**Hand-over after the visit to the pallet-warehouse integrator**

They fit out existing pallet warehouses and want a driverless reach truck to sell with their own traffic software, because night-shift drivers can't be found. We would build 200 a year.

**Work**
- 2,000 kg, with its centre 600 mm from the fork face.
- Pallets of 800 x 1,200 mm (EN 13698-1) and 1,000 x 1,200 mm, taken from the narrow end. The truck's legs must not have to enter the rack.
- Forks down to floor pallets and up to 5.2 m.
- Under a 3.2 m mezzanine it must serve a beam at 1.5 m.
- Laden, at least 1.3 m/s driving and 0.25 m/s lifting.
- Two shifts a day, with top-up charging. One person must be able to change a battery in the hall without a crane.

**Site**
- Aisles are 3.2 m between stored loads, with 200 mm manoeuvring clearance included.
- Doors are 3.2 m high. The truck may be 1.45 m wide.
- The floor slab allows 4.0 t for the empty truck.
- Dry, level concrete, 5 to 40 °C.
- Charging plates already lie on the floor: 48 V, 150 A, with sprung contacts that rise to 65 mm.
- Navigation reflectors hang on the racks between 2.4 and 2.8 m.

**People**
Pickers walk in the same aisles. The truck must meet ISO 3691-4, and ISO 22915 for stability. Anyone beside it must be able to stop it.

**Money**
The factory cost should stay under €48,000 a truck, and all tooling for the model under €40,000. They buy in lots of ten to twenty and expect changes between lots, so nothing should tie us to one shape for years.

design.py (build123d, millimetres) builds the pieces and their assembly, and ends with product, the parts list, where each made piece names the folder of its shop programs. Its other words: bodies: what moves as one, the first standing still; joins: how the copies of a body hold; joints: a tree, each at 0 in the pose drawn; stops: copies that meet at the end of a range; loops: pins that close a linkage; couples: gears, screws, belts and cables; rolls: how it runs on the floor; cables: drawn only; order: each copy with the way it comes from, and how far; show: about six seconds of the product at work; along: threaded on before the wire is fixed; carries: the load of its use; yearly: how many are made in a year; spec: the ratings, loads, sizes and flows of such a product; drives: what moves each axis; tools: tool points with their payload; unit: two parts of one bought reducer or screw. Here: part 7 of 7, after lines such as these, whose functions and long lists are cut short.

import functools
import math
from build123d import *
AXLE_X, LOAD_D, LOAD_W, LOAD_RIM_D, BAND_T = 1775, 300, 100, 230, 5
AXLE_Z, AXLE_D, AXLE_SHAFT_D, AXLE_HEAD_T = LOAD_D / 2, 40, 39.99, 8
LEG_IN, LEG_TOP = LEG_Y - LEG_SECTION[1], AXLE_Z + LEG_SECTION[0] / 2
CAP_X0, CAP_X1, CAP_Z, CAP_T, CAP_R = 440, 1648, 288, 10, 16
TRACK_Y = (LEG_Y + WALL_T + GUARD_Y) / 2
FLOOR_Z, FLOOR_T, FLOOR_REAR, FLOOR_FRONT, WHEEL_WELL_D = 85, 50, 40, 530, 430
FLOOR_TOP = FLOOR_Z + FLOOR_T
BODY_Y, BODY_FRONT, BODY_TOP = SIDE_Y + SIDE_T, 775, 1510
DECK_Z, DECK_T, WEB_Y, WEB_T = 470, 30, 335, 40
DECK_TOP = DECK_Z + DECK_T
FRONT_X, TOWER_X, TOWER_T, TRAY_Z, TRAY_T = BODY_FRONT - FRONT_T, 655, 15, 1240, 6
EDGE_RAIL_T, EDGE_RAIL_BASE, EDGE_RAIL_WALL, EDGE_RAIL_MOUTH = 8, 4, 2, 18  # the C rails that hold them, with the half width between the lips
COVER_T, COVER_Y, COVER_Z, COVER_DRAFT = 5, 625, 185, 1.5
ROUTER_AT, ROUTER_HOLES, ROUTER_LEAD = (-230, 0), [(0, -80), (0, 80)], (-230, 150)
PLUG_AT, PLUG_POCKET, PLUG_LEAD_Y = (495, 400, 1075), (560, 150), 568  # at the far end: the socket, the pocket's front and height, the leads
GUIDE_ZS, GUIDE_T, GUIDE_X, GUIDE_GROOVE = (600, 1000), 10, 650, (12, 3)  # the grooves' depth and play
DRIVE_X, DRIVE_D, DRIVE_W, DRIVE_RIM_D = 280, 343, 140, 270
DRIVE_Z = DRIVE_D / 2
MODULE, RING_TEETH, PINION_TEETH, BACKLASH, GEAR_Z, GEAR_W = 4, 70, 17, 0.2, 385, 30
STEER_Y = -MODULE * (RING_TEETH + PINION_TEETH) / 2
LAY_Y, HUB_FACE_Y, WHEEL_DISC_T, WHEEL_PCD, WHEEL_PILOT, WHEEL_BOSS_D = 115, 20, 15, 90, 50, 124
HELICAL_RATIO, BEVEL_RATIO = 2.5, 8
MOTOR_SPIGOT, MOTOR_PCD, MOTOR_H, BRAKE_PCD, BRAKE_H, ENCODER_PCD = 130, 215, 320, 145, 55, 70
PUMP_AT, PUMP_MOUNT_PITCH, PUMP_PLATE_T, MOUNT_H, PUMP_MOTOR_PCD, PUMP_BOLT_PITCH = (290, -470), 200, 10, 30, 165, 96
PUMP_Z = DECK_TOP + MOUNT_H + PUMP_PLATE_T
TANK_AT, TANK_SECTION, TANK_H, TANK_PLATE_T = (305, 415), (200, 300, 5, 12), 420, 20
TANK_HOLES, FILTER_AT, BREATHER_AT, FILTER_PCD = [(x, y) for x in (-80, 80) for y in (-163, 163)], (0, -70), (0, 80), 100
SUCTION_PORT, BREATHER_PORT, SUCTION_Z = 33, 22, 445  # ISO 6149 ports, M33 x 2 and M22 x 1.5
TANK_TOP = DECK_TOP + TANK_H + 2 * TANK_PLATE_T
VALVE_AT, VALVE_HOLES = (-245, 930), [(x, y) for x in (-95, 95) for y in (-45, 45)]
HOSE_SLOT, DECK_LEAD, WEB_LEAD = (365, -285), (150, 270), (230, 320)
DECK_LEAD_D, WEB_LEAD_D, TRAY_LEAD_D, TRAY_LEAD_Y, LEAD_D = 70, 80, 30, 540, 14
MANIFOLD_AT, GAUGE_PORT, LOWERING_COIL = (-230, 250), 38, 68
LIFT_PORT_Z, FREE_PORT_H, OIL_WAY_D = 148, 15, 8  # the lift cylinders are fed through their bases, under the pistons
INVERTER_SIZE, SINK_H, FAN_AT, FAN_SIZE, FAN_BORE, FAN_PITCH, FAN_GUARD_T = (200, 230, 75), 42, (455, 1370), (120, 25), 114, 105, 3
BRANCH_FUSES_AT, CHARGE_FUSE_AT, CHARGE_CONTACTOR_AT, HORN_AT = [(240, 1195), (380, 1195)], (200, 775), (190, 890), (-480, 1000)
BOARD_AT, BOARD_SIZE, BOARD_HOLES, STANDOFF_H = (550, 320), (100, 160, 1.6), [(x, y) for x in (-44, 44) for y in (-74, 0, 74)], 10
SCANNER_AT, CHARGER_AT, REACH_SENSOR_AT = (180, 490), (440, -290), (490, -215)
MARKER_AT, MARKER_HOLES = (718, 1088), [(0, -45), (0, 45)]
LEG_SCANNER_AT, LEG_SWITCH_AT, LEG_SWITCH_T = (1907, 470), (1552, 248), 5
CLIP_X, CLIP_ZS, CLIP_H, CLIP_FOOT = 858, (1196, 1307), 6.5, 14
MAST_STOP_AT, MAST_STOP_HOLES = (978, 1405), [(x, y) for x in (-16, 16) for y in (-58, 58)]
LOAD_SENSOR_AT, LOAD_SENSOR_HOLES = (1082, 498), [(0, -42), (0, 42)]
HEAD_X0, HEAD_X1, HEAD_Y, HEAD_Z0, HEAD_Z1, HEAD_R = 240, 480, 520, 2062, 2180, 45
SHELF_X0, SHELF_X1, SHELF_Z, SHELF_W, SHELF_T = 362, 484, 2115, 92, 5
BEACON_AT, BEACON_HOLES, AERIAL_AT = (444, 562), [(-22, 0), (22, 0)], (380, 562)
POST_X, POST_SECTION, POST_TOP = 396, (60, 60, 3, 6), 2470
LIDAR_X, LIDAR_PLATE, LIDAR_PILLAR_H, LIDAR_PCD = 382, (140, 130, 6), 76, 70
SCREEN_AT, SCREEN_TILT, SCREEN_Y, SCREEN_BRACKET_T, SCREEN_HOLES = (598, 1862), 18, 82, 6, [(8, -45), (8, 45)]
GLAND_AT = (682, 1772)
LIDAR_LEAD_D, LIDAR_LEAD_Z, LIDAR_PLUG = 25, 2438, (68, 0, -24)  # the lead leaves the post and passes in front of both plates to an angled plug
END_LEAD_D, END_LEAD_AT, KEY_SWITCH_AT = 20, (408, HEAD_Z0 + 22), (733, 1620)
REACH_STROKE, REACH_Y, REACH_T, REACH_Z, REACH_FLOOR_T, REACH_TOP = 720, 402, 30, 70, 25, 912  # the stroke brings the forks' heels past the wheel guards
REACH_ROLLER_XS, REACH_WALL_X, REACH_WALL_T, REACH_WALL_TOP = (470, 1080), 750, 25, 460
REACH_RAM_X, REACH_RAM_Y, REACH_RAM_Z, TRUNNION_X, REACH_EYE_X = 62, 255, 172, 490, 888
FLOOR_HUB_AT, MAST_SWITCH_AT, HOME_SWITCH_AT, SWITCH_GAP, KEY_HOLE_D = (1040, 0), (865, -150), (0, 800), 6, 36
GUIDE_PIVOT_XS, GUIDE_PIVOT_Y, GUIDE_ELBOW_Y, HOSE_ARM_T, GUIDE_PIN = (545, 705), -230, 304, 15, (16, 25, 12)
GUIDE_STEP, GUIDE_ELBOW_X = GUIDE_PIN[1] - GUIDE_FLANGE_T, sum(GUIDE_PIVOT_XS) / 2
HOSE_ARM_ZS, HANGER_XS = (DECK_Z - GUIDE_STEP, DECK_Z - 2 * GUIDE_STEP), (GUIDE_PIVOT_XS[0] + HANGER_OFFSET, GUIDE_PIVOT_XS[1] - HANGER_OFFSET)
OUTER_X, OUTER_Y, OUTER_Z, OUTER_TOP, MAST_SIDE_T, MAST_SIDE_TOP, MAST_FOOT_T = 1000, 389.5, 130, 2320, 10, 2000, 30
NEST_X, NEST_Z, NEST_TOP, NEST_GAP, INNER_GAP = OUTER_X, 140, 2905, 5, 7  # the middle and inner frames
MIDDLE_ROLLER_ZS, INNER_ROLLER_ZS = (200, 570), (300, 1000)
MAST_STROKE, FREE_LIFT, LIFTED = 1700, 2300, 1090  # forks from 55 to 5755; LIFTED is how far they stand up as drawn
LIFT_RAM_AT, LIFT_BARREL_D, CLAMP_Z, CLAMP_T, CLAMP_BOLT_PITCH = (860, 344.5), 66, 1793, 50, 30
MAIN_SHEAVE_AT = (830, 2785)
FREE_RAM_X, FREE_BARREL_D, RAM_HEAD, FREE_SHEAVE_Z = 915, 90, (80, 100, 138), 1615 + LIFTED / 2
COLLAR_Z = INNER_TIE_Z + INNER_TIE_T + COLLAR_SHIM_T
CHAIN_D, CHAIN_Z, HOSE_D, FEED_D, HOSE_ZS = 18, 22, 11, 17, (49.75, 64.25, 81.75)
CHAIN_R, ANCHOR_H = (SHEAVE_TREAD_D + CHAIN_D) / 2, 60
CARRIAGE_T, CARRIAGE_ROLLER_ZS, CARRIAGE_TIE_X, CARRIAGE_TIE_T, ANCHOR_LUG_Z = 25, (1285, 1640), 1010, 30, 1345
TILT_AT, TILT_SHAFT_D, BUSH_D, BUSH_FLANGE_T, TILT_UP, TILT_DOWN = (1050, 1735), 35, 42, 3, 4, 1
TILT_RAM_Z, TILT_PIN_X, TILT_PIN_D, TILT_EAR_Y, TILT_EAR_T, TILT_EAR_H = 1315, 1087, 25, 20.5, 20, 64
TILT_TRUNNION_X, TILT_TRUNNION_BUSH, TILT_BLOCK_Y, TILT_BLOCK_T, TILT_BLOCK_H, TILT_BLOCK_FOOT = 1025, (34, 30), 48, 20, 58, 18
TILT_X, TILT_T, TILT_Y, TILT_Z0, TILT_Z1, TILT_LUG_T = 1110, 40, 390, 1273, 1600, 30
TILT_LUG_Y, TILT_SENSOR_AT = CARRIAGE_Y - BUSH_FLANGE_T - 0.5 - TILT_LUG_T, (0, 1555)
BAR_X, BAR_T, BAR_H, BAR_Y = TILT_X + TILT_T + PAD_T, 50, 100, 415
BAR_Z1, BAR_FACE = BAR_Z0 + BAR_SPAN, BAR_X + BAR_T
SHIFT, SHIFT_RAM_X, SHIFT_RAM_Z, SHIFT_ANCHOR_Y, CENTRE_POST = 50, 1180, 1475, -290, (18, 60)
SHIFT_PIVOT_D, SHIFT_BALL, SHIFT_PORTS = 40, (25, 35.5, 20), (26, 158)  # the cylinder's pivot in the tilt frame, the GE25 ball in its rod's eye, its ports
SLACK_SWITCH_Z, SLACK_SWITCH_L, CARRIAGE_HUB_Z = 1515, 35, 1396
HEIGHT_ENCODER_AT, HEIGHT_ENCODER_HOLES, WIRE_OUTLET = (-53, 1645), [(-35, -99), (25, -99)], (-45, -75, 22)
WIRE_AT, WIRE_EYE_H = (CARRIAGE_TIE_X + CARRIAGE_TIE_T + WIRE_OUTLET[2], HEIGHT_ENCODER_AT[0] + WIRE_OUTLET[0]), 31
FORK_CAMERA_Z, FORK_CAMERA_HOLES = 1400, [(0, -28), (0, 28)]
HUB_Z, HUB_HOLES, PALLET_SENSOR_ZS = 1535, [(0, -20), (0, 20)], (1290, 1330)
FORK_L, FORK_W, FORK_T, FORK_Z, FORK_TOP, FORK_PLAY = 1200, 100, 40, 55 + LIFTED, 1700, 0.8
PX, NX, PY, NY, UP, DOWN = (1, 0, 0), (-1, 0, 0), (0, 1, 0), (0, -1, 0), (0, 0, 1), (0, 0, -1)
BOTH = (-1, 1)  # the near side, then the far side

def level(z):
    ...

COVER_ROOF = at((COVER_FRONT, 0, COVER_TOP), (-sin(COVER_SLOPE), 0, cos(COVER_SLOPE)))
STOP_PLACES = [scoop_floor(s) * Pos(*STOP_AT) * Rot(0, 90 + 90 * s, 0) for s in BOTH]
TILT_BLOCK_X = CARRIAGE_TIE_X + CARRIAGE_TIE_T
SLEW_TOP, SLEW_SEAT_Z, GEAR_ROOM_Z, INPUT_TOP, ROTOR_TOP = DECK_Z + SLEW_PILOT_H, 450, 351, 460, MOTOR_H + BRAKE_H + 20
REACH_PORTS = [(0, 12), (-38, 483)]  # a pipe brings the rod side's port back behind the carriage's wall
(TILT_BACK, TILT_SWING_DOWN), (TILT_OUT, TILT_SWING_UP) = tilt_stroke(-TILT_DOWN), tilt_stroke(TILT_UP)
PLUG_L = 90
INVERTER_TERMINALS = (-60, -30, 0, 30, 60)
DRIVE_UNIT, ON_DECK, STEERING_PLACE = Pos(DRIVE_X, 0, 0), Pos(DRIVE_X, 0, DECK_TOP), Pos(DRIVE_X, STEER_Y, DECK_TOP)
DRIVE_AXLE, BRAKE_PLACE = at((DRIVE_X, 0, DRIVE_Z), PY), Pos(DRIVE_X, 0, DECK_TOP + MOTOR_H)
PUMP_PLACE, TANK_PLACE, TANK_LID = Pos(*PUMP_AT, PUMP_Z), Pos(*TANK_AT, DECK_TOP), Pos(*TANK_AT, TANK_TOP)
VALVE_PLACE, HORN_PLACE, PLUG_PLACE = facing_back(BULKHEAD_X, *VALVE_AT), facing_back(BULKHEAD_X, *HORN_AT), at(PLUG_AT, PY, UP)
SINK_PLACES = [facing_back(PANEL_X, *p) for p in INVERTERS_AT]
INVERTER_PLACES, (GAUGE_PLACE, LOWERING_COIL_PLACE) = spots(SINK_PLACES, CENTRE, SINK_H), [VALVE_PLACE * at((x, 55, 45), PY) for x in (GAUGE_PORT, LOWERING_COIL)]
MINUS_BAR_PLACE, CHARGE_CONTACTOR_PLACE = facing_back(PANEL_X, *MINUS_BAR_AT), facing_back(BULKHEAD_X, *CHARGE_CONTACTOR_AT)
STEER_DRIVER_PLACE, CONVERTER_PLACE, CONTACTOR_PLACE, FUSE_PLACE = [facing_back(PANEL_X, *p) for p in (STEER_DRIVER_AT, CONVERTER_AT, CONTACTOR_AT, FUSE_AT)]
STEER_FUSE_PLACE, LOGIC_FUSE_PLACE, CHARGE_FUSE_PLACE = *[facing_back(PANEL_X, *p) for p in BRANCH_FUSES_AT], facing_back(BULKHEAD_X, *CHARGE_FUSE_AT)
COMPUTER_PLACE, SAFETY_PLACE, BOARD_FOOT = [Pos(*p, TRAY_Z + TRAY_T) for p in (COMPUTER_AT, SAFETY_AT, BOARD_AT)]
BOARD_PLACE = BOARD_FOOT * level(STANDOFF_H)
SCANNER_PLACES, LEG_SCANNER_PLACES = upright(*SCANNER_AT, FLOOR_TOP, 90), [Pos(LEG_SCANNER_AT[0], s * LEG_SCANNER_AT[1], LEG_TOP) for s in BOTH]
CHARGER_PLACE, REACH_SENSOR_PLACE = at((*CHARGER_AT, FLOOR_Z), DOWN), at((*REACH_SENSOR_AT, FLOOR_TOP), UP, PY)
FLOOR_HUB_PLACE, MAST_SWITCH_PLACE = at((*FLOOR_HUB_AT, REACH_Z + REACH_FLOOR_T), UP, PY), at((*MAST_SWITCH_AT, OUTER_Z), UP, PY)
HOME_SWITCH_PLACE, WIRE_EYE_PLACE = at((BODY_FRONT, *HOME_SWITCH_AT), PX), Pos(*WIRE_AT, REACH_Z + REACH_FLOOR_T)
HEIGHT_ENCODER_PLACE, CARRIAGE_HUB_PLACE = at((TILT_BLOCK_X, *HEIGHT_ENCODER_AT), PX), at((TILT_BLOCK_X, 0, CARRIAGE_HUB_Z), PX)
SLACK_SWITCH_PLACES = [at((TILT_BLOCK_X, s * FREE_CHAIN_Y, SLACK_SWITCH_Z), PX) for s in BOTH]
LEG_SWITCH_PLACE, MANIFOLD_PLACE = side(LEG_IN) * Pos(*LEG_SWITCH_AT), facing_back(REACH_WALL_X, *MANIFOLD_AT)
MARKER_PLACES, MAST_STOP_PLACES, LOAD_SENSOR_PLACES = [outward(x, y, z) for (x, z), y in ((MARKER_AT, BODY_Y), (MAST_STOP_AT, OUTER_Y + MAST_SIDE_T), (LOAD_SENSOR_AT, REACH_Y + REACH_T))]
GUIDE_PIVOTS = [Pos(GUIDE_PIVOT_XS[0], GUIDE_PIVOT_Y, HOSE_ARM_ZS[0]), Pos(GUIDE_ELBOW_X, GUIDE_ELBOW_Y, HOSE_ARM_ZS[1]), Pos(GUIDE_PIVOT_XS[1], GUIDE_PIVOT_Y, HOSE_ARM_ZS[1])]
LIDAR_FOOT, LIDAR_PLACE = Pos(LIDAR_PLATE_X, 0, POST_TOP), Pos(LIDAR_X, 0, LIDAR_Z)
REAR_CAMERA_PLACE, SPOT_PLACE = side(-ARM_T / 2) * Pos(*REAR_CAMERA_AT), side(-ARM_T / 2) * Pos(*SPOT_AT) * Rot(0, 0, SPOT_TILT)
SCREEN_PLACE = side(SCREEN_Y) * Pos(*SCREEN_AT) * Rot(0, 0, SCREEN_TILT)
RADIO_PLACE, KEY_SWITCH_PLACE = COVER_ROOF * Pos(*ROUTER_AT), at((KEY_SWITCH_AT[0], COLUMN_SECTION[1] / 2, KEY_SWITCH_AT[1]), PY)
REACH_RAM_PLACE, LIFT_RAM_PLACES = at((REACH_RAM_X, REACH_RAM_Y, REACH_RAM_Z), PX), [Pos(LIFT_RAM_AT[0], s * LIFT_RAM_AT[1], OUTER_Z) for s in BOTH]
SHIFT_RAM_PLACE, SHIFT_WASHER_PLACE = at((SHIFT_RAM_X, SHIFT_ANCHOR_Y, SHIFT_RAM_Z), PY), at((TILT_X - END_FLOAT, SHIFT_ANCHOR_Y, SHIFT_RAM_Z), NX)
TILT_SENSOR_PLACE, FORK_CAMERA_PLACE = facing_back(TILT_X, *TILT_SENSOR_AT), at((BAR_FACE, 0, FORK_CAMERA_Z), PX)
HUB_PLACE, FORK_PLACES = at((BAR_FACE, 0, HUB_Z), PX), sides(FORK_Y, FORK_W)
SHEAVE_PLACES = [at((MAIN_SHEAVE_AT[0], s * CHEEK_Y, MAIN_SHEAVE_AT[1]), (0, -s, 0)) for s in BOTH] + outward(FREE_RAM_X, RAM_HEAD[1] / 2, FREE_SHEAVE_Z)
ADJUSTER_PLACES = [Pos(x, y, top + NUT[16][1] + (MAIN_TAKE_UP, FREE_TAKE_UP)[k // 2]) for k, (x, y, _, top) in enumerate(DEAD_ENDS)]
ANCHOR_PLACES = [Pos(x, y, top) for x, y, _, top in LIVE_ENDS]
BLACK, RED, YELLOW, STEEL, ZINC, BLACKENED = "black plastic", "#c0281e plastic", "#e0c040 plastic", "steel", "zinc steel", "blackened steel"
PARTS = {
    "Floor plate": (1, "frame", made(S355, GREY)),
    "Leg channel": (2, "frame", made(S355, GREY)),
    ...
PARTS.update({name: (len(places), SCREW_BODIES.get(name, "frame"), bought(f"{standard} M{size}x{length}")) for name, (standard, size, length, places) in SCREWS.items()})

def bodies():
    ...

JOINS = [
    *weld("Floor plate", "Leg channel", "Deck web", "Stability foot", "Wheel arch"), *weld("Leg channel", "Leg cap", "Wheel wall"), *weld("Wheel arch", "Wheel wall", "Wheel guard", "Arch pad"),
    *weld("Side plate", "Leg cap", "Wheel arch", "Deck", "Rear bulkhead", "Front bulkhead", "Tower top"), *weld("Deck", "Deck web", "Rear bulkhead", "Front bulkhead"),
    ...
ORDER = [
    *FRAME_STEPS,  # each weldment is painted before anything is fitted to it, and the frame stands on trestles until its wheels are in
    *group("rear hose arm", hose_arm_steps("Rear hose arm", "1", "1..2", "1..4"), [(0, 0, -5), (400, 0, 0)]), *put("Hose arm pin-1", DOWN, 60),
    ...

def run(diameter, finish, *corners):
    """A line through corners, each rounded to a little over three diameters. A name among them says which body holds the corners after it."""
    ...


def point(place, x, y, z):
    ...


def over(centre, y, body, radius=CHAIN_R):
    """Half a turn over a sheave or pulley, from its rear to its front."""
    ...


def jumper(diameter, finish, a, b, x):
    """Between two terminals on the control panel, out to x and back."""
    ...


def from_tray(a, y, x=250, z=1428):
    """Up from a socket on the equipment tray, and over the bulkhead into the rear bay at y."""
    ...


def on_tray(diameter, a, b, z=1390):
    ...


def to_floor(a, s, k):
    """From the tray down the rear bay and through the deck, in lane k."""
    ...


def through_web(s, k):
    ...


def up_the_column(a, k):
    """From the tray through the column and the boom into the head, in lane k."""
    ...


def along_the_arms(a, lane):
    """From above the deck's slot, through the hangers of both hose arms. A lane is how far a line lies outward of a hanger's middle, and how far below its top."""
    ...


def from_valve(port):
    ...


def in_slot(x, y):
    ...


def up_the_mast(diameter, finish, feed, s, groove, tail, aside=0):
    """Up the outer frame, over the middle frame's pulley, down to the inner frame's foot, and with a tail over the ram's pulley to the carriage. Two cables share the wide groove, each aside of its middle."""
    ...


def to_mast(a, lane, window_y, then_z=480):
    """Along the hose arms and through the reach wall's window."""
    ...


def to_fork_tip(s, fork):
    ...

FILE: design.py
def leaf_chain(k, centre, body, first, second):
    """BL634, from the dead end over the sheave to what it lifts."""
    ends = [[owner, list(point(place, 0, 0, ANCHOR_H - 28)), way] for place, owner, way in ((ADJUSTER_PLACES[k], first, UP), (ANCHOR_PLACES[k], second, DOWN))]
    return {"d": CHAIN_D, "finish": BLACKENED, "through": [ends[0], *over(centre, ends[0][1][1], body), ends[1]]}


BEND, MAST_LANE = 3.3, 792
SHEATH, PLUS, MINUS, PHASE, HOSE = "black rubber", "#b02018 rubber", "#1c2c60 rubber", "#d86a14 rubber", "black rubber"
PUMP_POLES, TRACTION_POLES = [[point(place, -t, -76, 87) for t in INVERTER_TERMINALS[::-1]] for place in INVERTER_PLACES]  # U, V, W, B-, B+
PUMP_SOCKET, TRACTION_SOCKET = [[point(place, t, 78, 87) for t in range(-25, 26, 10)] for place in INVERTER_PLACES]
STEER_POLES, STEER_SOCKET = [point(STEER_DRIVER_PLACE, t, -38, 62) for t in (-30, 0, 30)], [point(STEER_DRIVER_PLACE, t, 40, 62) for t in (-12, 0, 12)]
CONVERTER_POLES = [point(CONVERTER_PLACE, t, -40, 67) for t in (-45, -15, 15, 45)]
CONTACTOR_POLES, CHARGE_POLES = [[point(place, t, -12, 82) for t in (-22, 22)] for place in (CONTACTOR_PLACE, CHARGE_CONTACTOR_PLACE)]
FUSE_POLES, MINUS_POLES = [point(FUSE_PLACE, t, 0, 42) for t in (-26, 26)], [point(MINUS_BAR_PLACE, t, 0, 42) for t in (-26, 0, 26)]
STEER_FUSE_POLES, LOGIC_FUSE_POLES, CHARGE_FUSE_POLES = [[point(place, t, 0, 42) for t in (-26, 26)] for place in (STEER_FUSE_PLACE, LOGIC_FUSE_PLACE, CHARGE_FUSE_PLACE)]
PLUG_POLES = [point(PLUG_PLACE, t, 0, PLUG_L) for t in (-25, 25, 0)]  # plus, minus, pilots
COMPUTER_PORTS = [point(COMPUTER_PLACE, 14 * k - 49, y, 82) for y in (110, 102) for k in range(8)]
SAFETY_PORTS = [point(SAFETY_PLACE, 7 * k - 38.5, y, 92) for y in (65, 57) for k in range(12)]
BOARD_PLUGS = [(x, y) for x in (-34, 34) for y in (-56, -36, -16, 16, 36, 56)]
BOARD_PORTS = [point(BOARD_PLACE, x, y, BOARD_SIZE[2]) for x, y in BOARD_PLUGS]
SCREEN_LEAD = point(SCREEN_PLACE, 0, -77, 2 * SCREEN_Y - 30)

# Rails
#   48 V, 500 A with every motor at its rating: battery, plug (640 A), fuse (500 A), contactor (600 A) and minus bar in 150 mm2; from there its own pair of 70 mm2 to the traction and
#     to the pump inverter (450 A each at peak) and, through a 63 A fuse, 10 mm2 to the steering driver (50 A)
#   48 V, 150 A: charging shoe, 200 A fuse and charge contactor, which keeps the shoe dead until it docks, to the main fuse and the minus bar; 35 mm2
#   24 V, 20 A: converter, fed ahead of the contactor through a 20 A fuse and started by the key switch, to the interface board, which fuses the computer, the safety controller, the valves and the lamps
#   The battery's plug is the manual disconnect of all three.
# Loads and inputs
#   traction motor, its brake and its encoder: traction inverter; pump motor and its speed sensor: pump inverter; steering motor and encoder: steering driver
#   heat sinks' fans and bay fans: one of each on each inverter's fan output
#   valve coils, beacons, spot lamp, marker lamps and horn: outputs of the interface board; the lowering seat valve's coil: an output of the safety controller
#   lidar, cameras, screen, radio, the battery's pilots, and the reach, load, pressure, tilt, side-shift, pallet and fork-tip sensors: computer, by Ethernet or CAN with 24 V in the same cable
#   stop buttons, safety edges, all four scanners, home, leg, mast and slack chain switches, height encoder and the second outputs of the motor's and the steering's encoders: safety controller,
#     which passes the height on to the computer. It allows more than creep speed only while the home switch and the mast switch are on and the encoder proves the forks under 500, so that
#     a dead sensor means creep; the leg switch only cross-checks the home switch. It switches the scanners' fields with speed and steering angle, shuts the lowering valve alone when a
#     chain goes slack, so that the forks can be lifted clear, works the charge contactor, and drops the main contactor and the inverters' enable, so that the brake falls and the valves shut
CABLES = [
    *[leaf_chain(k, MAIN_SHEAVE_AT, "middle mast", "reach carriage", "inner mast") for k in (0, 1)],
    *[leaf_chain(k, (FREE_RAM_X, FREE_SHEAVE_Z), "free ram", "inner mast", "fork carriage") for k in (2, 3)],
    # The height encoder's wire pays out from its sprung drum; if it breaks, it runs in past the lowest height, which the safety controller takes for a fault
    run(1, STEEL, "fork carriage", point(HEIGHT_ENCODER_PLACE, *WIRE_OUTLET), "reach carriage", point(WIRE_EYE_PLACE, 0, 0, WIRE_EYE_H)),
    # 48 V
    *[run(22, finish, a, (a[0], PLUG_LEAD_Y, a[2]), (x, PLUG_LEAD_Y, a[2]), (x, *b[1:]), b) for finish, a, b, x in ((PLUS, PLUG_POLES[0], FUSE_POLES[0], 262), (MINUS, PLUG_POLES[1], MINUS_POLES[2], 290))],
    jumper(22, PLUS, FUSE_POLES[1], CONTACTOR_POLES[0], 252),
    jumper(14, PLUS, CONTACTOR_POLES[1], TRACTION_POLES[4], 232), jumper(14, PLUS, CONTACTOR_POLES[1], PUMP_POLES[4], 216),
    jumper(14, MINUS, MINUS_POLES[1], TRACTION_POLES[3], 200), jumper(14, MINUS, MINUS_POLES[0], PUMP_POLES[3], 186),
    jumper(6, PLUS, CONTACTOR_POLES[1], STEER_FUSE_POLES[1], 295), jumper(6, PLUS, STEER_FUSE_POLES[0], STEER_POLES[0], 305), jumper(6, MINUS, MINUS_POLES[1], STEER_POLES[1], 280),
    jumper(5, PLUS, FUSE_POLES[1], LOGIC_FUSE_POLES[0], 345), jumper(5, PLUS, LOGIC_FUSE_POLES[1], CONVERTER_POLES[3], 315), jumper(5, MINUS, MINUS_POLES[0], CONVERTER_POLES[2], 325),
    *[run(11, PHASE, a, (170, *a[1:]), (170, y, 900), (170, y, DECK_TOP + MOTOR_H - 70)) for a, y in zip(TRACTION_POLES, (-30, 0, 30))],
    *[run(14, PHASE, a, (200, *a[1:]), (173, PUMP_AT[1] + y, 1000), (173, PUMP_AT[1] + y, PUMP_Z + 310)) for a, y in zip(PUMP_POLES, (-30, 0, 30))],
    run(10, PHASE, STEER_POLES[2], (195, *STEER_POLES[2][1:]), (195, 60, 1040), (225, STEER_Y, 905), (DRIVE_X, STEER_Y, 850), point(STEERING_PLACE, 0, 0, 305)),
    *[run(11, finish, (CHARGER_AT[0], CHARGER_AT[1] + y, FLOOR_Z), (CHARGER_AT[0], CHARGER_AT[1] + y, 260), (330, HOSE_SLOT[1] + y, 400), (330, HOSE_SLOT[1] + y, 560), (402, -210, 680 - y),
          (402, 114, 680 - y), *tail) for finish, y, tail in ((PLUS, -8, [(312, CHARGE_FUSE_POLES[1][1], 688), (312, *CHARGE_FUSE_POLES[1][1:]), CHARGE_FUSE_POLES[1]]),
                                                              (MINUS, 8, [(292, 150, 672), (292, 150, 1075), (325, 300, 1075), (325, *MINUS_POLES[1][1:]), MINUS_POLES[1]]))],
    jumper(11, PLUS, CHARGE_FUSE_POLES[0], CHARGE_POLES[0], 300), jumper(11, PLUS, CHARGE_POLES[1], FUSE_POLES[1], 275),
    # Brake, encoders, fans and bus
    run(6, SHEATH, TRACTION_SOCKET[0], (255, *TRACTION_SOCKET[0][1:]), (222, -20, 1000), point(BRAKE_PLACE, -58, -20, BRAKE_H)),
    run(6, SHEATH, TRACTION_SOCKET[1], (248, *TRACTION_SOCKET[1][1:]), (248, 0, 1080), (DRIVE_X, 0, 990), point(BRAKE_PLACE, 0, 0, BRAKE_H + 36)),
    run(6, SHEATH, *from_tray(SAFETY_PORTS[12], 15, 240), (240, 15, 1080), (DRIVE_X, 15, 990), point(BRAKE_PLACE, 0, 15, BRAKE_H + 36)),
    run(6, SHEATH, PUMP_SOCKET[3], (250, *PUMP_SOCKET[3][1:]), (250, PUMP_AT[1], 1100), (*PUMP_AT, 1000), point(PUMP_PLACE, 0, 0, 380)),
    run(6, SHEATH, STEER_SOCKET[2], (240, *STEER_SOCKET[2][1:]), (240, 60, 1060), (DRIVE_X - 16, STEER_Y, 930), point(STEERING_PLACE, -16, 0, 305)),
    run(6, SHEATH, *from_tray(SAFETY_PORTS[13], -135, 222), (222, -135, 1040), (DRIVE_X, STEER_Y + 16, 880), point(STEERING_PLACE, 0, 16, 305)),
    jumper(6, SHEATH, TRACTION_SOCKET[5], PUMP_SOCKET[0], 258), jumper(6, SHEATH, TRACTION_SOCKET[2], STEER_SOCKET[1], 258),
    *[run(4, SHEATH, *[point(sink, x, y, z) for x, y, z in ((-100, -80, SINK_H + 20), (-116, -80, SINK_H + 20), (-116, -137, 20), (-100, -137, 20))]) for sink in SINK_PLACES],
    *[run(4, SHEATH, a, (262, *a[1:]), (262, a[1], 1422), (380, a[1], 1422), (680, s * (FAN_AT[0] - 42), 1422), (FRONT_X - FAN_SIZE[1], s * (FAN_AT[0] - 42), 1422))
      for s, a in zip(BOTH, (PUMP_SOCKET[4], TRACTION_SOCKET[4]))],
    run(6, SHEATH, *from_tray(COMPUTER_PORTS[0], PUMP_SOCKET[1][1], 255), (255, *PUMP_SOCKET[1][1:]), PUMP_SOCKET[1]),
    run(6, SHEATH, *from_tray(COMPUTER_PORTS[8], 470, 250), (250, 470, 1200), (330, PLUG_LEAD_Y, PLUG_AT[2]), (PLUG_AT[0], PLUG_LEAD_Y, PLUG_AT[2]), PLUG_POLES[2]),
    run(6, SHEATH, *from_tray(SAFETY_PORTS[0], STEER_SOCKET[0][1], 305), (305, *STEER_SOCKET[0][1:]), STEER_SOCKET[0]),
    *[run(6, SHEATH, *from_tray(a, coil[1], x), (x, *coil[1:]), coil)
      for a, x, coil in ((SAFETY_PORTS[1], 260, point(CONTACTOR_PLACE, 0, 14, 82)), (SAFETY_PORTS[14], 228, point(CHARGE_CONTACTOR_PLACE, 0, 14, 82)))],
    *[run(5, SHEATH, *from_tray(a, top[1], 262), (262, top[1], top[2] + 30), (*top[:2], top[2] + 30), top)
      for a, place in ((COMPUTER_PORTS[9], GAUGE_PLACE), (SAFETY_PORTS[15], LOWERING_COIL_PLACE)) for top in [point(place, 0, 0, 50)]],
    # 24 V
    run(9, SHEATH, *from_tray(BOARD_PORTS[5], CONVERTER_POLES[0][1], 295), (295, *CONVERTER_POLES[0][1:]), CONVERTER_POLES[0]),
    run(5, SHEATH, point(KEY_SWITCH_PLACE, 0, 0, -53), (KEY_SWITCH_AT[0], 25, KEY_SWITCH_AT[1]), (722, 25, 1560), (722, 25, 1440), (380, CONVERTER_POLES[1][1], 1440), (315, CONVERTER_POLES[1][1], 1440),
        (315, *CONVERTER_POLES[1][1:]), CONVERTER_POLES[1]),
    on_tray(8, BOARD_PORTS[0], COMPUTER_PORTS[1], 1375), on_tray(7, BOARD_PORTS[6], SAFETY_PORTS[11]), on_tray(6, SAFETY_PORTS[19], COMPUTER_PORTS[11], 1405),
    run(10, SHEATH, *from_tray(BOARD_PORTS[1], -224, 235), (220, -224, VALVE_AT[1] + 25), point(VALVE_PLACE, -21, 25, 145)),
    run(5, SHEATH, *from_tray(BOARD_PORTS[2], -465, 300, 1440), (320, -465, HORN_AT[1]), point(HORN_PLACE, -15, 0, 32)),
    *[run(5, SHEATH, a, (*a[:2], 1360), (MARKER_AT[0], s * TRAY_LEAD_Y, 1360), (MARKER_AT[0], s * TRAY_LEAD_Y, MARKER_AT[1]), (MARKER_AT[0], s * BODY_Y, MARKER_AT[1])) for s, a in zip(BOTH, BOARD_PORTS[10:])],
    run(7, SHEATH, COMPUTER_PORTS[2], (*COMPUTER_PORTS[2][:2], 1410), point(COVER_ROOF, *ROUTER_LEAD, -52), point(COVER_ROOF, *ROUTER_LEAD, 26), point(RADIO_PLACE, 0, 95, 26)),
    # Stop circuit
    *[run(6, SHEATH, a, (*a[:2], 1382), point(stop, 0, 0, -110), point(stop, 0, 0, -COVER_T - 48)) for a, stop in zip(SAFETY_PORTS[2:], STOP_PLACES)],
    *[run(7, SHEATH, *to_floor(SAFETY_PORTS[4], s, 3), *through_web(s, 3), (SCANNER_AT[0], s * SCANNER_AT[1], 300), (SCANNER_AT[0], s * SCANNER_AT[1], FLOOR_TOP + 80)) for s in BOTH],
    # The edges' leads come down beside the deck's webs, in the truck's own shadow, and lie on the floor plate, under the scanners' plane
    *[run(5, SHEATH, *to_floor(SAFETY_PORTS[5], s, k), *through_web(s, k), (x, s * (WEB_Y + WEB_T + 6), 250), (x, s * (WEB_Y + WEB_T + 6), FLOOR_TOP + 2.5), (end, s * 500, FLOOR_TOP + 2.5), (end, s * (BODY_Y + EDGE_RAIL_T + 6), FLOOR_TOP + 2.5))
      for s, k, x, end in ((-1, 1, 385, 390), (1, 1, 385, 390), (1, 4, 375, 300))],
    *[run(7, SHEATH, *to_floor(a, s, 2), *through_web(s, 2), (380, s * 466, 255), (CAP_X1, s * 466, 255), (LEG_SCANNER_AT[0] - 100, s * LEG_SCANNER_AT[1], 270), point(scanner, 0, 0, 40), point(scanner, 0, 0, 0))
      for s, a, scanner in zip(BOTH, (SAFETY_PORTS[6], SAFETY_PORTS[10]), LEG_SCANNER_PLACES)],
    run(5, SHEATH, *to_floor(SAFETY_PORTS[7], 1, 5), *through_web(1, 5), (380, 485, LEG_SWITCH_AT[1]), (LEG_SWITCH_AT[0], 485, LEG_SWITCH_AT[1]), (LEG_SWITCH_AT[0], LEG_IN, LEG_SWITCH_AT[1])),
    run(5, SHEATH, SAFETY_PORTS[18], (*SAFETY_PORTS[18][:2], 1375), *[(MARKER_AT[0] - 6, TRAY_LEAD_Y, z) for z in (1375, MARKER_AT[1] - 30)], *[(MARKER_AT[0], TRAY_LEAD_Y, z) for z in (GUIDE_ZS[1] + 25, HOME_SWITCH_AT[1])],
        (MARKER_AT[0], *HOME_SWITCH_AT), (BODY_FRONT, *HOME_SWITCH_AT)),
    run(5, SHEATH, *to_floor(COMPUTER_PORTS[3], -1, 7), (260, -250, 230), (*REACH_SENSOR_AT, 230), point(REACH_SENSOR_PLACE, 0, 0, 36)),
    # Sensor head
    run(8, SHEATH, *up_the_column(COMPUTER_PORTS[4], 3), (POST_X, 0, 2125), (POST_X, 0, LIDAR_LEAD_Z), (LIDAR_X + LIDAR_PLUG[0], 0, LIDAR_LEAD_Z), point(LIDAR_PLACE, *LIDAR_PLUG)),
    *[run(5, SHEATH, *up_the_column(a, k), (410, s * 120, END_LEAD_AT[1]), (410, s * (HEAD_Y + 16), END_LEAD_AT[1]), (BEACON_AT[0], s * BEACON_AT[1], END_LEAD_AT[1]), (BEACON_AT[0], s * BEACON_AT[1], SHELF_Z))
      for s, k, a in ((-1, 0, BOARD_PORTS[7]), (1, 7, BOARD_PORTS[8]))],
    *[run(4, SHEATH, *up_the_column(point(COMPUTER_PLACE, s * 20, -100, 70), k), (405, s * 110, END_LEAD_AT[1]), (405, s * (HEAD_Y + 14), END_LEAD_AT[1]), (AERIAL_AT[0], s * AERIAL_AT[1], END_LEAD_AT[1]),
          (AERIAL_AT[0], s * AERIAL_AT[1], SHELF_Z - 13)) for s, k in ((-1, 4), (1, 6))],
    run(6, SHEATH, *up_the_column(COMPUTER_PORTS[5], 1), (330, -33, HEAD_Z0 + 30), (150, -33, HEAD_Z0 + 30), (125, -33, 2165), point(REAR_CAMERA_PLACE, 28, 12, 30)),
    run(5, SHEATH, *up_the_column(BOARD_PORTS[9], 2), (330, -27, HEAD_Z0 + 30), (205, -27, HEAD_Z0 + 30), (205, -41, 2010), point(SPOT_PLACE, 0, 25, 38)),
    run(6, SHEATH, COMPUTER_PORTS[6], (*COMPUTER_PORTS[6][:2], 1400), (GLAND_AT[0], -60, 1430), (GLAND_AT[0], -60, GLAND_AT[1]), (GLAND_AT[0], -150, GLAND_AT[1]), (GLAND_AT[0] - 40, -150, 1730),
        (SCREEN_LEAD[0], SCREEN_LEAD[1], 1730), SCREEN_LEAD),
    # Hydraulic supply: 37 l/min lift the rated load at 0.32 m/s, and flow at 1.3 m/s in the DN25 suction hose
    run(35, HOSE, (TANK_AT[0] - 45, TANK_AT[1], SUCTION_Z), (85, TANK_AT[1], SUCTION_Z), (85, PUMP_AT[1], SUCTION_Z), (PUMP_AT[0] - 56, PUMP_AT[1], SUCTION_Z)),
    run(18, HOSE, *from_valve(7), (*in_slot(25, -32), 600), (*in_slot(25, -32), 330), (540, -360, 330), (540, PUMP_AT[1], SUCTION_Z), (PUMP_AT[0] + 56, PUMP_AT[1], SUCTION_Z)),
    run(18, HOSE, point(VALVE_PLACE, 0, 71, 45), (375, VALVE_AT[0], 1064), (375, 40, 1064), (TANK_AT[0], 160, TANK_TOP + 28), point(TANK_LID, 0, FILTER_AT[1] - 58, 28)),
    # Reach and lift
    *[run(14, HOSE, *from_valve(k), (*in_slot(15 * k - 15, 42), 600), (*in_slot(15 * k - 15, 42), z), (x, HOSE_SLOT[1] + 42, z), *[(x, port[1], z)] * (k == 0), (*port[:2], z), port)
      for k, (x, z) in enumerate(((515, 290), (REACH_RAM_X + REACH_PORTS[1][1], 268))) for port in [point(REACH_RAM_PLACE, REACH_PORTS[k][0], 44, REACH_PORTS[k][1])]],
    run(18, HOSE, *from_valve(6), *along_the_arms(in_slot(25, -8), (0, 80)), (GUIDE_PIVOT_XS[1], GUIDE_PIVOT_Y, HOSE_ARM_ZS[1] - 80), "reach carriage", (GUIDE_PIVOT_XS[1], GUIDE_PIVOT_Y, MANIFOLD_AT[1] + 30)),
    *[run(14, HOSE, "reach carriage", point(MANIFOLD_PLACE, -s * 42, 0, 42), *[(REACH_WALL_X - 42, s * LIFT_RAM_AT[1], z) for z in (MANIFOLD_AT[1], LIFT_PORT_Z)], point(ram, -47, 0, LIFT_PORT_Z - OUTER_Z))
      for s, ram in zip(BOTH, LIFT_RAM_PLACES)],
    up_the_mast(FEED_D, HOSE, ["reach carriage", point(MANIFOLD_PLACE, 0, 0, 0), (812, *MANIFOLD_AT), (812, MANIFOLD_AT[0], 420), (MAST_LANE, MANIFOLD_AT[0], 540)], -1, 2, None),
    # Tilt, side shift and the carriage's sensors
    *[up_the_mast(HOSE_D, HOSE, [*from_valve(2 + k), *to_mast(in_slot(15, 25 - 13 * k), (9 - 18 * k, 63), -290 + 15 * k)], -1, k,
                  lambda p, k=k: [(*p, 1505), (1000, p[1], 1420 + 14 * k), (1000, 24 * k - 12, 1420 + 14 * k), "tilt barrel", (1000, 24 * k - 12, TILT_RAM_Z + 43.5)]) for k in (0, 1)],
    *[up_the_mast(HOSE_D, HOSE, [*from_valve(4 + k), *to_mast(in_slot(30, 25 - 13 * k), (9 - 18 * k, 50), -320 + 15 * k, 490 + 15 * k)], 1, k,
                  lambda p, k=k: [(*p, 1445 + 14 * k), (1060, 75 + 14 * k, 1445 + 14 * k), "tilt frame", (1130, 45 + 14 * k, 1400 + 14 * k), (SHIFT_RAM_X, 25 + 14 * k, 1385 + 14 * k),
                                  (SHIFT_RAM_X, SHIFT_ANCHOR_Y + SHIFT_PORTS[k], 1385 + 14 * k), point(SHIFT_RAM_PLACE, 0, 37, SHIFT_PORTS[k])]) for k in (0, 1)],
    up_the_mast(8, SHEATH, [*from_tray(COMPUTER_PORTS[7], -300, 235), (235, -300, 800), *to_mast(in_slot(-20, -18), (12, 38), -332, 520)], 1, 2,
                lambda p: [(*p, 1478), (1058, 85, 1478), "tilt frame", (1058, 0, 1490), (1058, 0, TILT_SENSOR_AT[1]), point(TILT_SENSOR_PLACE, 0, 0, 24)], -4),
    up_the_mast(8, SHEATH, [*from_tray(SAFETY_PORTS[17], -332, 235), (235, -332, 800), *to_mast(in_slot(-20, -8), (-5, 28), -262, 545)], 1, 2,
                lambda p: [(*p, 1468), (1052, 100, 1468), (1052, 100, CARRIAGE_HUB_Z), point(CARRIAGE_HUB_PLACE, 28, 0, 12)], 4),
    *[run(4, SHEATH, "fork carriage", *[point(switch, 0, 0, SLACK_SWITCH_L + z) for z in (0, 14)], (TILT_BLOCK_X + SLACK_SWITCH_L + 14, s * 22, 1490), (1056, s * 22, 1450), point(CARRIAGE_HUB_PLACE, s * 22, 16, 16))
      for s, switch in zip(BOTH, SLACK_SWITCH_PLACES)],
    run(5, SHEATH, "fork carriage", point(HEIGHT_ENCODER_PLACE, 41, -55, 30), (1070, -12, 1480), (1058, -12, 1445), point(CARRIAGE_HUB_PLACE, -12, 16, 18)),
    run(5, SHEATH, "tilt frame", point(TILT_SENSOR_PLACE, 10, -22, 12), (1098, -60, 1425), (1165, -60, 1425), (1165, -105, 1425), (1165, -105, SHIFT_RAM_Z - 25)),
    run(6, SHEATH, "tilt frame", point(TILT_SENSOR_PLACE, -10, -22, 12), (1098, 75, 1440), (1165, 75, 1440), (1172, 230, 1440), "fork carrier", (1195, 230, HUB_Z - 8), (1195, 120, HUB_Z - 8),
        (BAR_FACE + 16, 70, HUB_Z - 8), point(HUB_PLACE, 28, -8, 16)),
    run(6, SHEATH, "fork carrier", point(HUB_PLACE, -28, -8, 18), (BAR_FACE + 18, -100, HUB_Z - 8), (BAR_FACE + 18, -100, FORK_CAMERA_Z), point(FORK_CAMERA_PLACE, -60, 0, 18)),
    run(4, SHEATH, "fork carrier", point(HUB_PLACE, -28, -2, 8), (BAR_FACE + 8, -72, HUB_Z - 2), (BAR_FACE + 8, -72, FORK_Z + 30), (BAR_FACE + 8, -20, FORK_Z + 30)),
    *[to_fork_tip(s, fork) for s, fork in zip(BOTH, FORK_PLACES)],
    # Reach carriage and mast: stop buttons, mast switch and load sensors
    *[run(6, SHEATH, *from_tray(SAFETY_PORTS[8 + k], -312, 245), (245, -312, 800), *to_mast(in_slot(-30 + 8 * k, -27 - 7 * k), (3 - 7 * k, 38), -348 + 7 * k, 530 + 8 * k), (MAST_LANE, s * 370, 700), (MAST_LANE, s * 370, 1000),
          (815, s * clip_y, 1080), (CLIP_X, s * clip_y, 1150), (CLIP_X, s * clip_y, MAST_STOP_AT[1]), point(box, -58, 0, 14))
      for k, (s, box) in enumerate(zip(BOTH, MAST_STOP_PLACES)) for clip_y in [OUTER_Y + MAST_SIDE_T + CLIP_H]],
    run(6, SHEATH, *from_tray(SAFETY_PORTS[16], -322, 245), (245, -322, 800), *to_mast(in_slot(-10, -38), (4, 29), -275, 300), (MAST_LANE, MAST_SWITCH_AT[1], 170), point(MAST_SWITCH_PLACE, 0, 22, 40)),
    run(6, SHEATH, *from_tray(COMPUTER_PORTS[10], -290, 225), (225, -290, 800), *to_mast(in_slot(-10, -20), (-11, 38), -266, 320), (MAST_LANE, -60, 200), (MAST_LANE, -60, OUTER_Z + 5),
        (960, 0, OUTER_Z + 5), point(FLOOR_HUB_PLACE, 0, 16, 18)),

    *[run(5, SHEATH, "reach carriage", point(FLOOR_HUB_PLACE, s * 12, -16, 14), (1092, s * 60, 104), (1092, s * 378, 104), (1092, s * 378, LOAD_SENSOR_AT[1]), point(sensor, 0, 0, -REACH_T), point(sensor, 0, 0, 0))
      for s, sensor in zip(BOTH, LOAD_SENSOR_PLACES)],
]


def hinge(name, on, moves, point, axis, **more):
    return {"name": name, "type": "hinge", "on": on, "moves": moves, "at": point, "axis": axis, **more}


def slide(name, on, moves, point, axis, low, high):
    return {"name": name, "type": "slide", "on": on, "moves": moves, "at": point, "axis": axis, "range": [low, high]}


def stops(joint, low, high, *between):
    return [{"joint": joint, "at": end, "between": between} for end in (low, high)]


FREE_RANGE = (-LIFTED, FREE_LIFT - LIFTED)
HOSE_ARM_L = math.hypot(GUIDE_ELBOW_X - GUIDE_PIVOT_XS[0], GUIDE_ELBOW_Y - GUIDE_PIVOT_Y)
HOSE_ARM_SWING = math.degrees(math.asin((GUIDE_ELBOW_X - GUIDE_PIVOT_XS[0] + REACH_STROKE / 2) / HOSE_ARM_L) - math.asin((GUIDE_ELBOW_X - GUIDE_PIVOT_XS[0]) / HOSE_ARM_L))
LOAD_CENTRE = (BAR_FACE + FORK_T + 600, 0, FORK_Z)
product = {
    "name": "Driverless 2 t reach truck",
    "yearly": 200,
    "pieces": {name: what if "bought" in what else {"folder": name.lower().replace(" ", "_"), **what} for name, (_, _, what) in PARTS.items()},
    "bodies": bodies(),
    "joins": JOINS,
    "joints": [
        hinge("steer", "frame", "drive unit", (DRIVE_X, 0, SLEW_SEAT_Z), UP, range=[-90, 90]),
        hinge("drive", "drive unit", "drive wheel", (DRIVE_X, 0, DRIVE_Z), PY),
        hinge("layshaft", "drive unit", "layshaft", (DRIVE_X, LAY_Y, GEAR_ROOM_Z), UP),
        hinge("traction rotor", "frame", "traction rotor", (DRIVE_X, 0, DECK_TOP + MOTOR_H / 2), UP),
        hinge("steering pinion", "frame", "steering pinion", (DRIVE_X, STEER_Y, DECK_TOP), UP),
        hinge("near load wheel", "frame", "near load wheel", (AXLE_X, -TRACK_Y, AXLE_Z), PY),
        hinge("far load wheel", "frame", "far load wheel", (AXLE_X, TRACK_Y, AXLE_Z), PY),
        slide("reach", "frame", "reach carriage", (REACH_WALL_X, 0, AXLE_Z), PX, 0, REACH_STROKE),
        hinge("hose arm", "frame", "rear hose arm", tuple(GUIDE_PIVOTS[0].position), DOWN, range=[0, HOSE_ARM_SWING]),
        hinge("hose elbow", "rear hose arm", "front hose arm", tuple(GUIDE_PIVOTS[1].position), UP, range=[0, 2 * HOSE_ARM_SWING]),
        slide("mast lift", "reach carriage", "middle mast", (NEST_X, 0, MIDDLE_ROLLER_ZS[1]), UP, 0, MAST_STROKE),
        slide("inner lift", "middle mast", "inner mast", (NEST_X, 0, INNER_ROLLER_ZS[1]), UP, 0, MAST_STROKE),
        slide("free ram", "inner mast", "free ram", (FREE_RAM_X, 0, COLLAR_Z), UP, FREE_RANGE[0] / 2, FREE_RANGE[1] / 2),
        slide("free lift", "inner mast", "fork carriage", (NEST_X, 0, CARRIAGE_ROLLER_ZS[0]), UP, *FREE_RANGE),
        hinge("tilt", "fork carriage", "tilt frame", (TILT_AT[0], 0, TILT_AT[1]), NY, range=[-TILT_DOWN, TILT_UP]),
        hinge("tilt barrel", "fork carriage", "tilt barrel", (TILT_TRUNNION_X, 0, TILT_RAM_Z), NY, range=[TILT_SWING_DOWN, TILT_SWING_UP]),
        slide("tilt rod", "tilt barrel", "tilt rod", (TILT_PIN_X, 0, TILT_RAM_Z), PX, TILT_BACK, TILT_OUT),
        slide("side shift", "tilt frame", "fork carrier", (BAR_X, 0, TILT_Z1), PY, -SHIFT, SHIFT),  # the controller centres it before the carrier comes down between the legs
        *[hinge(f"sheave {k + 1}", "middle mast" if k < 2 else "free ram", f"sheave {k + 1}", tuple((place * level(CHAIN_Z)).position), PY) for k, place in enumerate(SHEAVE_PLACES)],
    ],
    "stops": [
        *stops("reach", 0, REACH_STROKE, "Reach rod-1", "Reach barrel-1"), *stops("mast lift", 0, MAST_STROKE, "Lift rod-1", "Lift barrel-1"),
        *stops("free lift", *FREE_RANGE, "Free ram-1", "Free barrel-1"), *stops("tilt", -TILT_DOWN, TILT_UP, "Tilt rod-1", "Tilt barrel-1"),
        *stops("side shift", -SHIFT, SHIFT, "Shift rod-1", "Shift barrel-1"),
    ],
    "loops": [{"between": ["tilt frame", "tilt rod"], "at": (TILT_PIN_X, 0, TILT_RAM_Z), "axis": PY},
              {"between": ["front hose arm", "reach carriage"], "at": tuple(GUIDE_PIVOTS[2].position), "axis": UP}],
    "couples": [
        {"follows": "steering pinion", "drive": "steer", "ratio": -RING_TEETH / PINION_TEETH, "between": ["Steering pinion-1", "Ring gear-1"]},
        {"follows": "layshaft", "drive": "drive", "ratio": BEVEL_RATIO, "between": ["Gearbox layshaft-1", "Gearbox output-1"], "unit": True},
        {"follows": "traction rotor", "drive": "layshaft", "ratio": -HELICAL_RATIO, "between": ["Gearbox input-1", "Gearbox layshaft-1"], "unit": True},
        # Leaf chains over sheaves that turn with them; the free lift runs out first, as it needs 119 bar under the rated load and the mast 137
        {"follows": "inner lift", "drive": "mast lift", "ratio": 1, "cable": True},
        {"follows": "free ram", "drive": "free lift", "ratio": 0.5, "cable": True},
    ],
    # Cylinders are rated at 160 bar and peak at the relief valve's 190, on their weaker side; the reach has its own limits of 100 and 120 bar.
    # The drive gives its rated torque up to 1.5 m/s. The mast lift is the sum of two cylinders, and a cylinder's brake is its load-holding valve
    "drives": [
        {"joint": "drive", "by": ["Traction stator-1", "Traction rotor-1"], "rated": 690, "peak": 1600, "speed": 670, "brake": True, "with": "steer"},
        {"joint": "steer", "by": ["Steering motor-1", "Steering output-1"], "rated": 450, "peak": 900, "speed": 60},
        {"joint": "reach", "by": ["Reach barrel-1", "Reach rod-1"], "rated": 12500, "peak": 15000, "speed": 200, "brake": True},
        {"joint": "mast lift", "by": ["Lift barrel-1", "Lift rod-1"], "rated": 62000, "peak": 74000, "speed": 160, "brake": True},
        {"joint": "free lift", "by": ["Free barrel-1", "Free ram-1"], "rated": 30000, "peak": 36000, "speed": 320, "brake": True},
        {"joint": "tilt", "by": ["Tilt barrel-1", "Tilt rod-1"], "rated": 25000, "peak": 30000, "speed": 2, "brake": True},
        {"joint": "side shift", "by": ["Shift barrel-1", "Shift rod-1"], "rated": 25000, "peak": 30000, "speed": 50, "brake": True},
    ],
    "tools": [{"on": "Fork-1", "at": LOAD_CENTRE, "payload_kg": 2000}],
    "rolls": {"along": PX, "wheels": [["drive", "Drive tyre-1"], ["near load wheel", "Load tyre-1"], ["far load wheel", "Load tyre-2"]], "driven_by": "drive"},
    "carries": [{"on": ["Fork-1", "Fork-2"], "newtons": 19620}],
    "cables": CABLES,
    "order": ORDER,
    "show": [
        {"move": {"steer": 60}, "seconds": 0.5}, {"move": {"steer": 0}, "seconds": 0.5},
        {"move": {"drive": 200, "free lift": FREE_RANGE[1]}, "seconds": 1.2}, {"move": {"mast lift": 1000, "side shift": 40}, "seconds": 1.2},
        {"move": {"reach": REACH_STROKE}, "seconds": 0.9}, {"move": {"mast lift": 1060, "tilt": 3}, "seconds": 0.5},
        {"move": {"reach": 0, "side shift": 0}, "seconds": 0.9}, {"move": {"mast lift": 0}, "seconds": 1}, {"move": {"drive": 0, "free lift": 0, "tilt": 0}, "seconds": 1.2},
    ],
    "spec": {"grams": 3600000, "volts": 48},
}
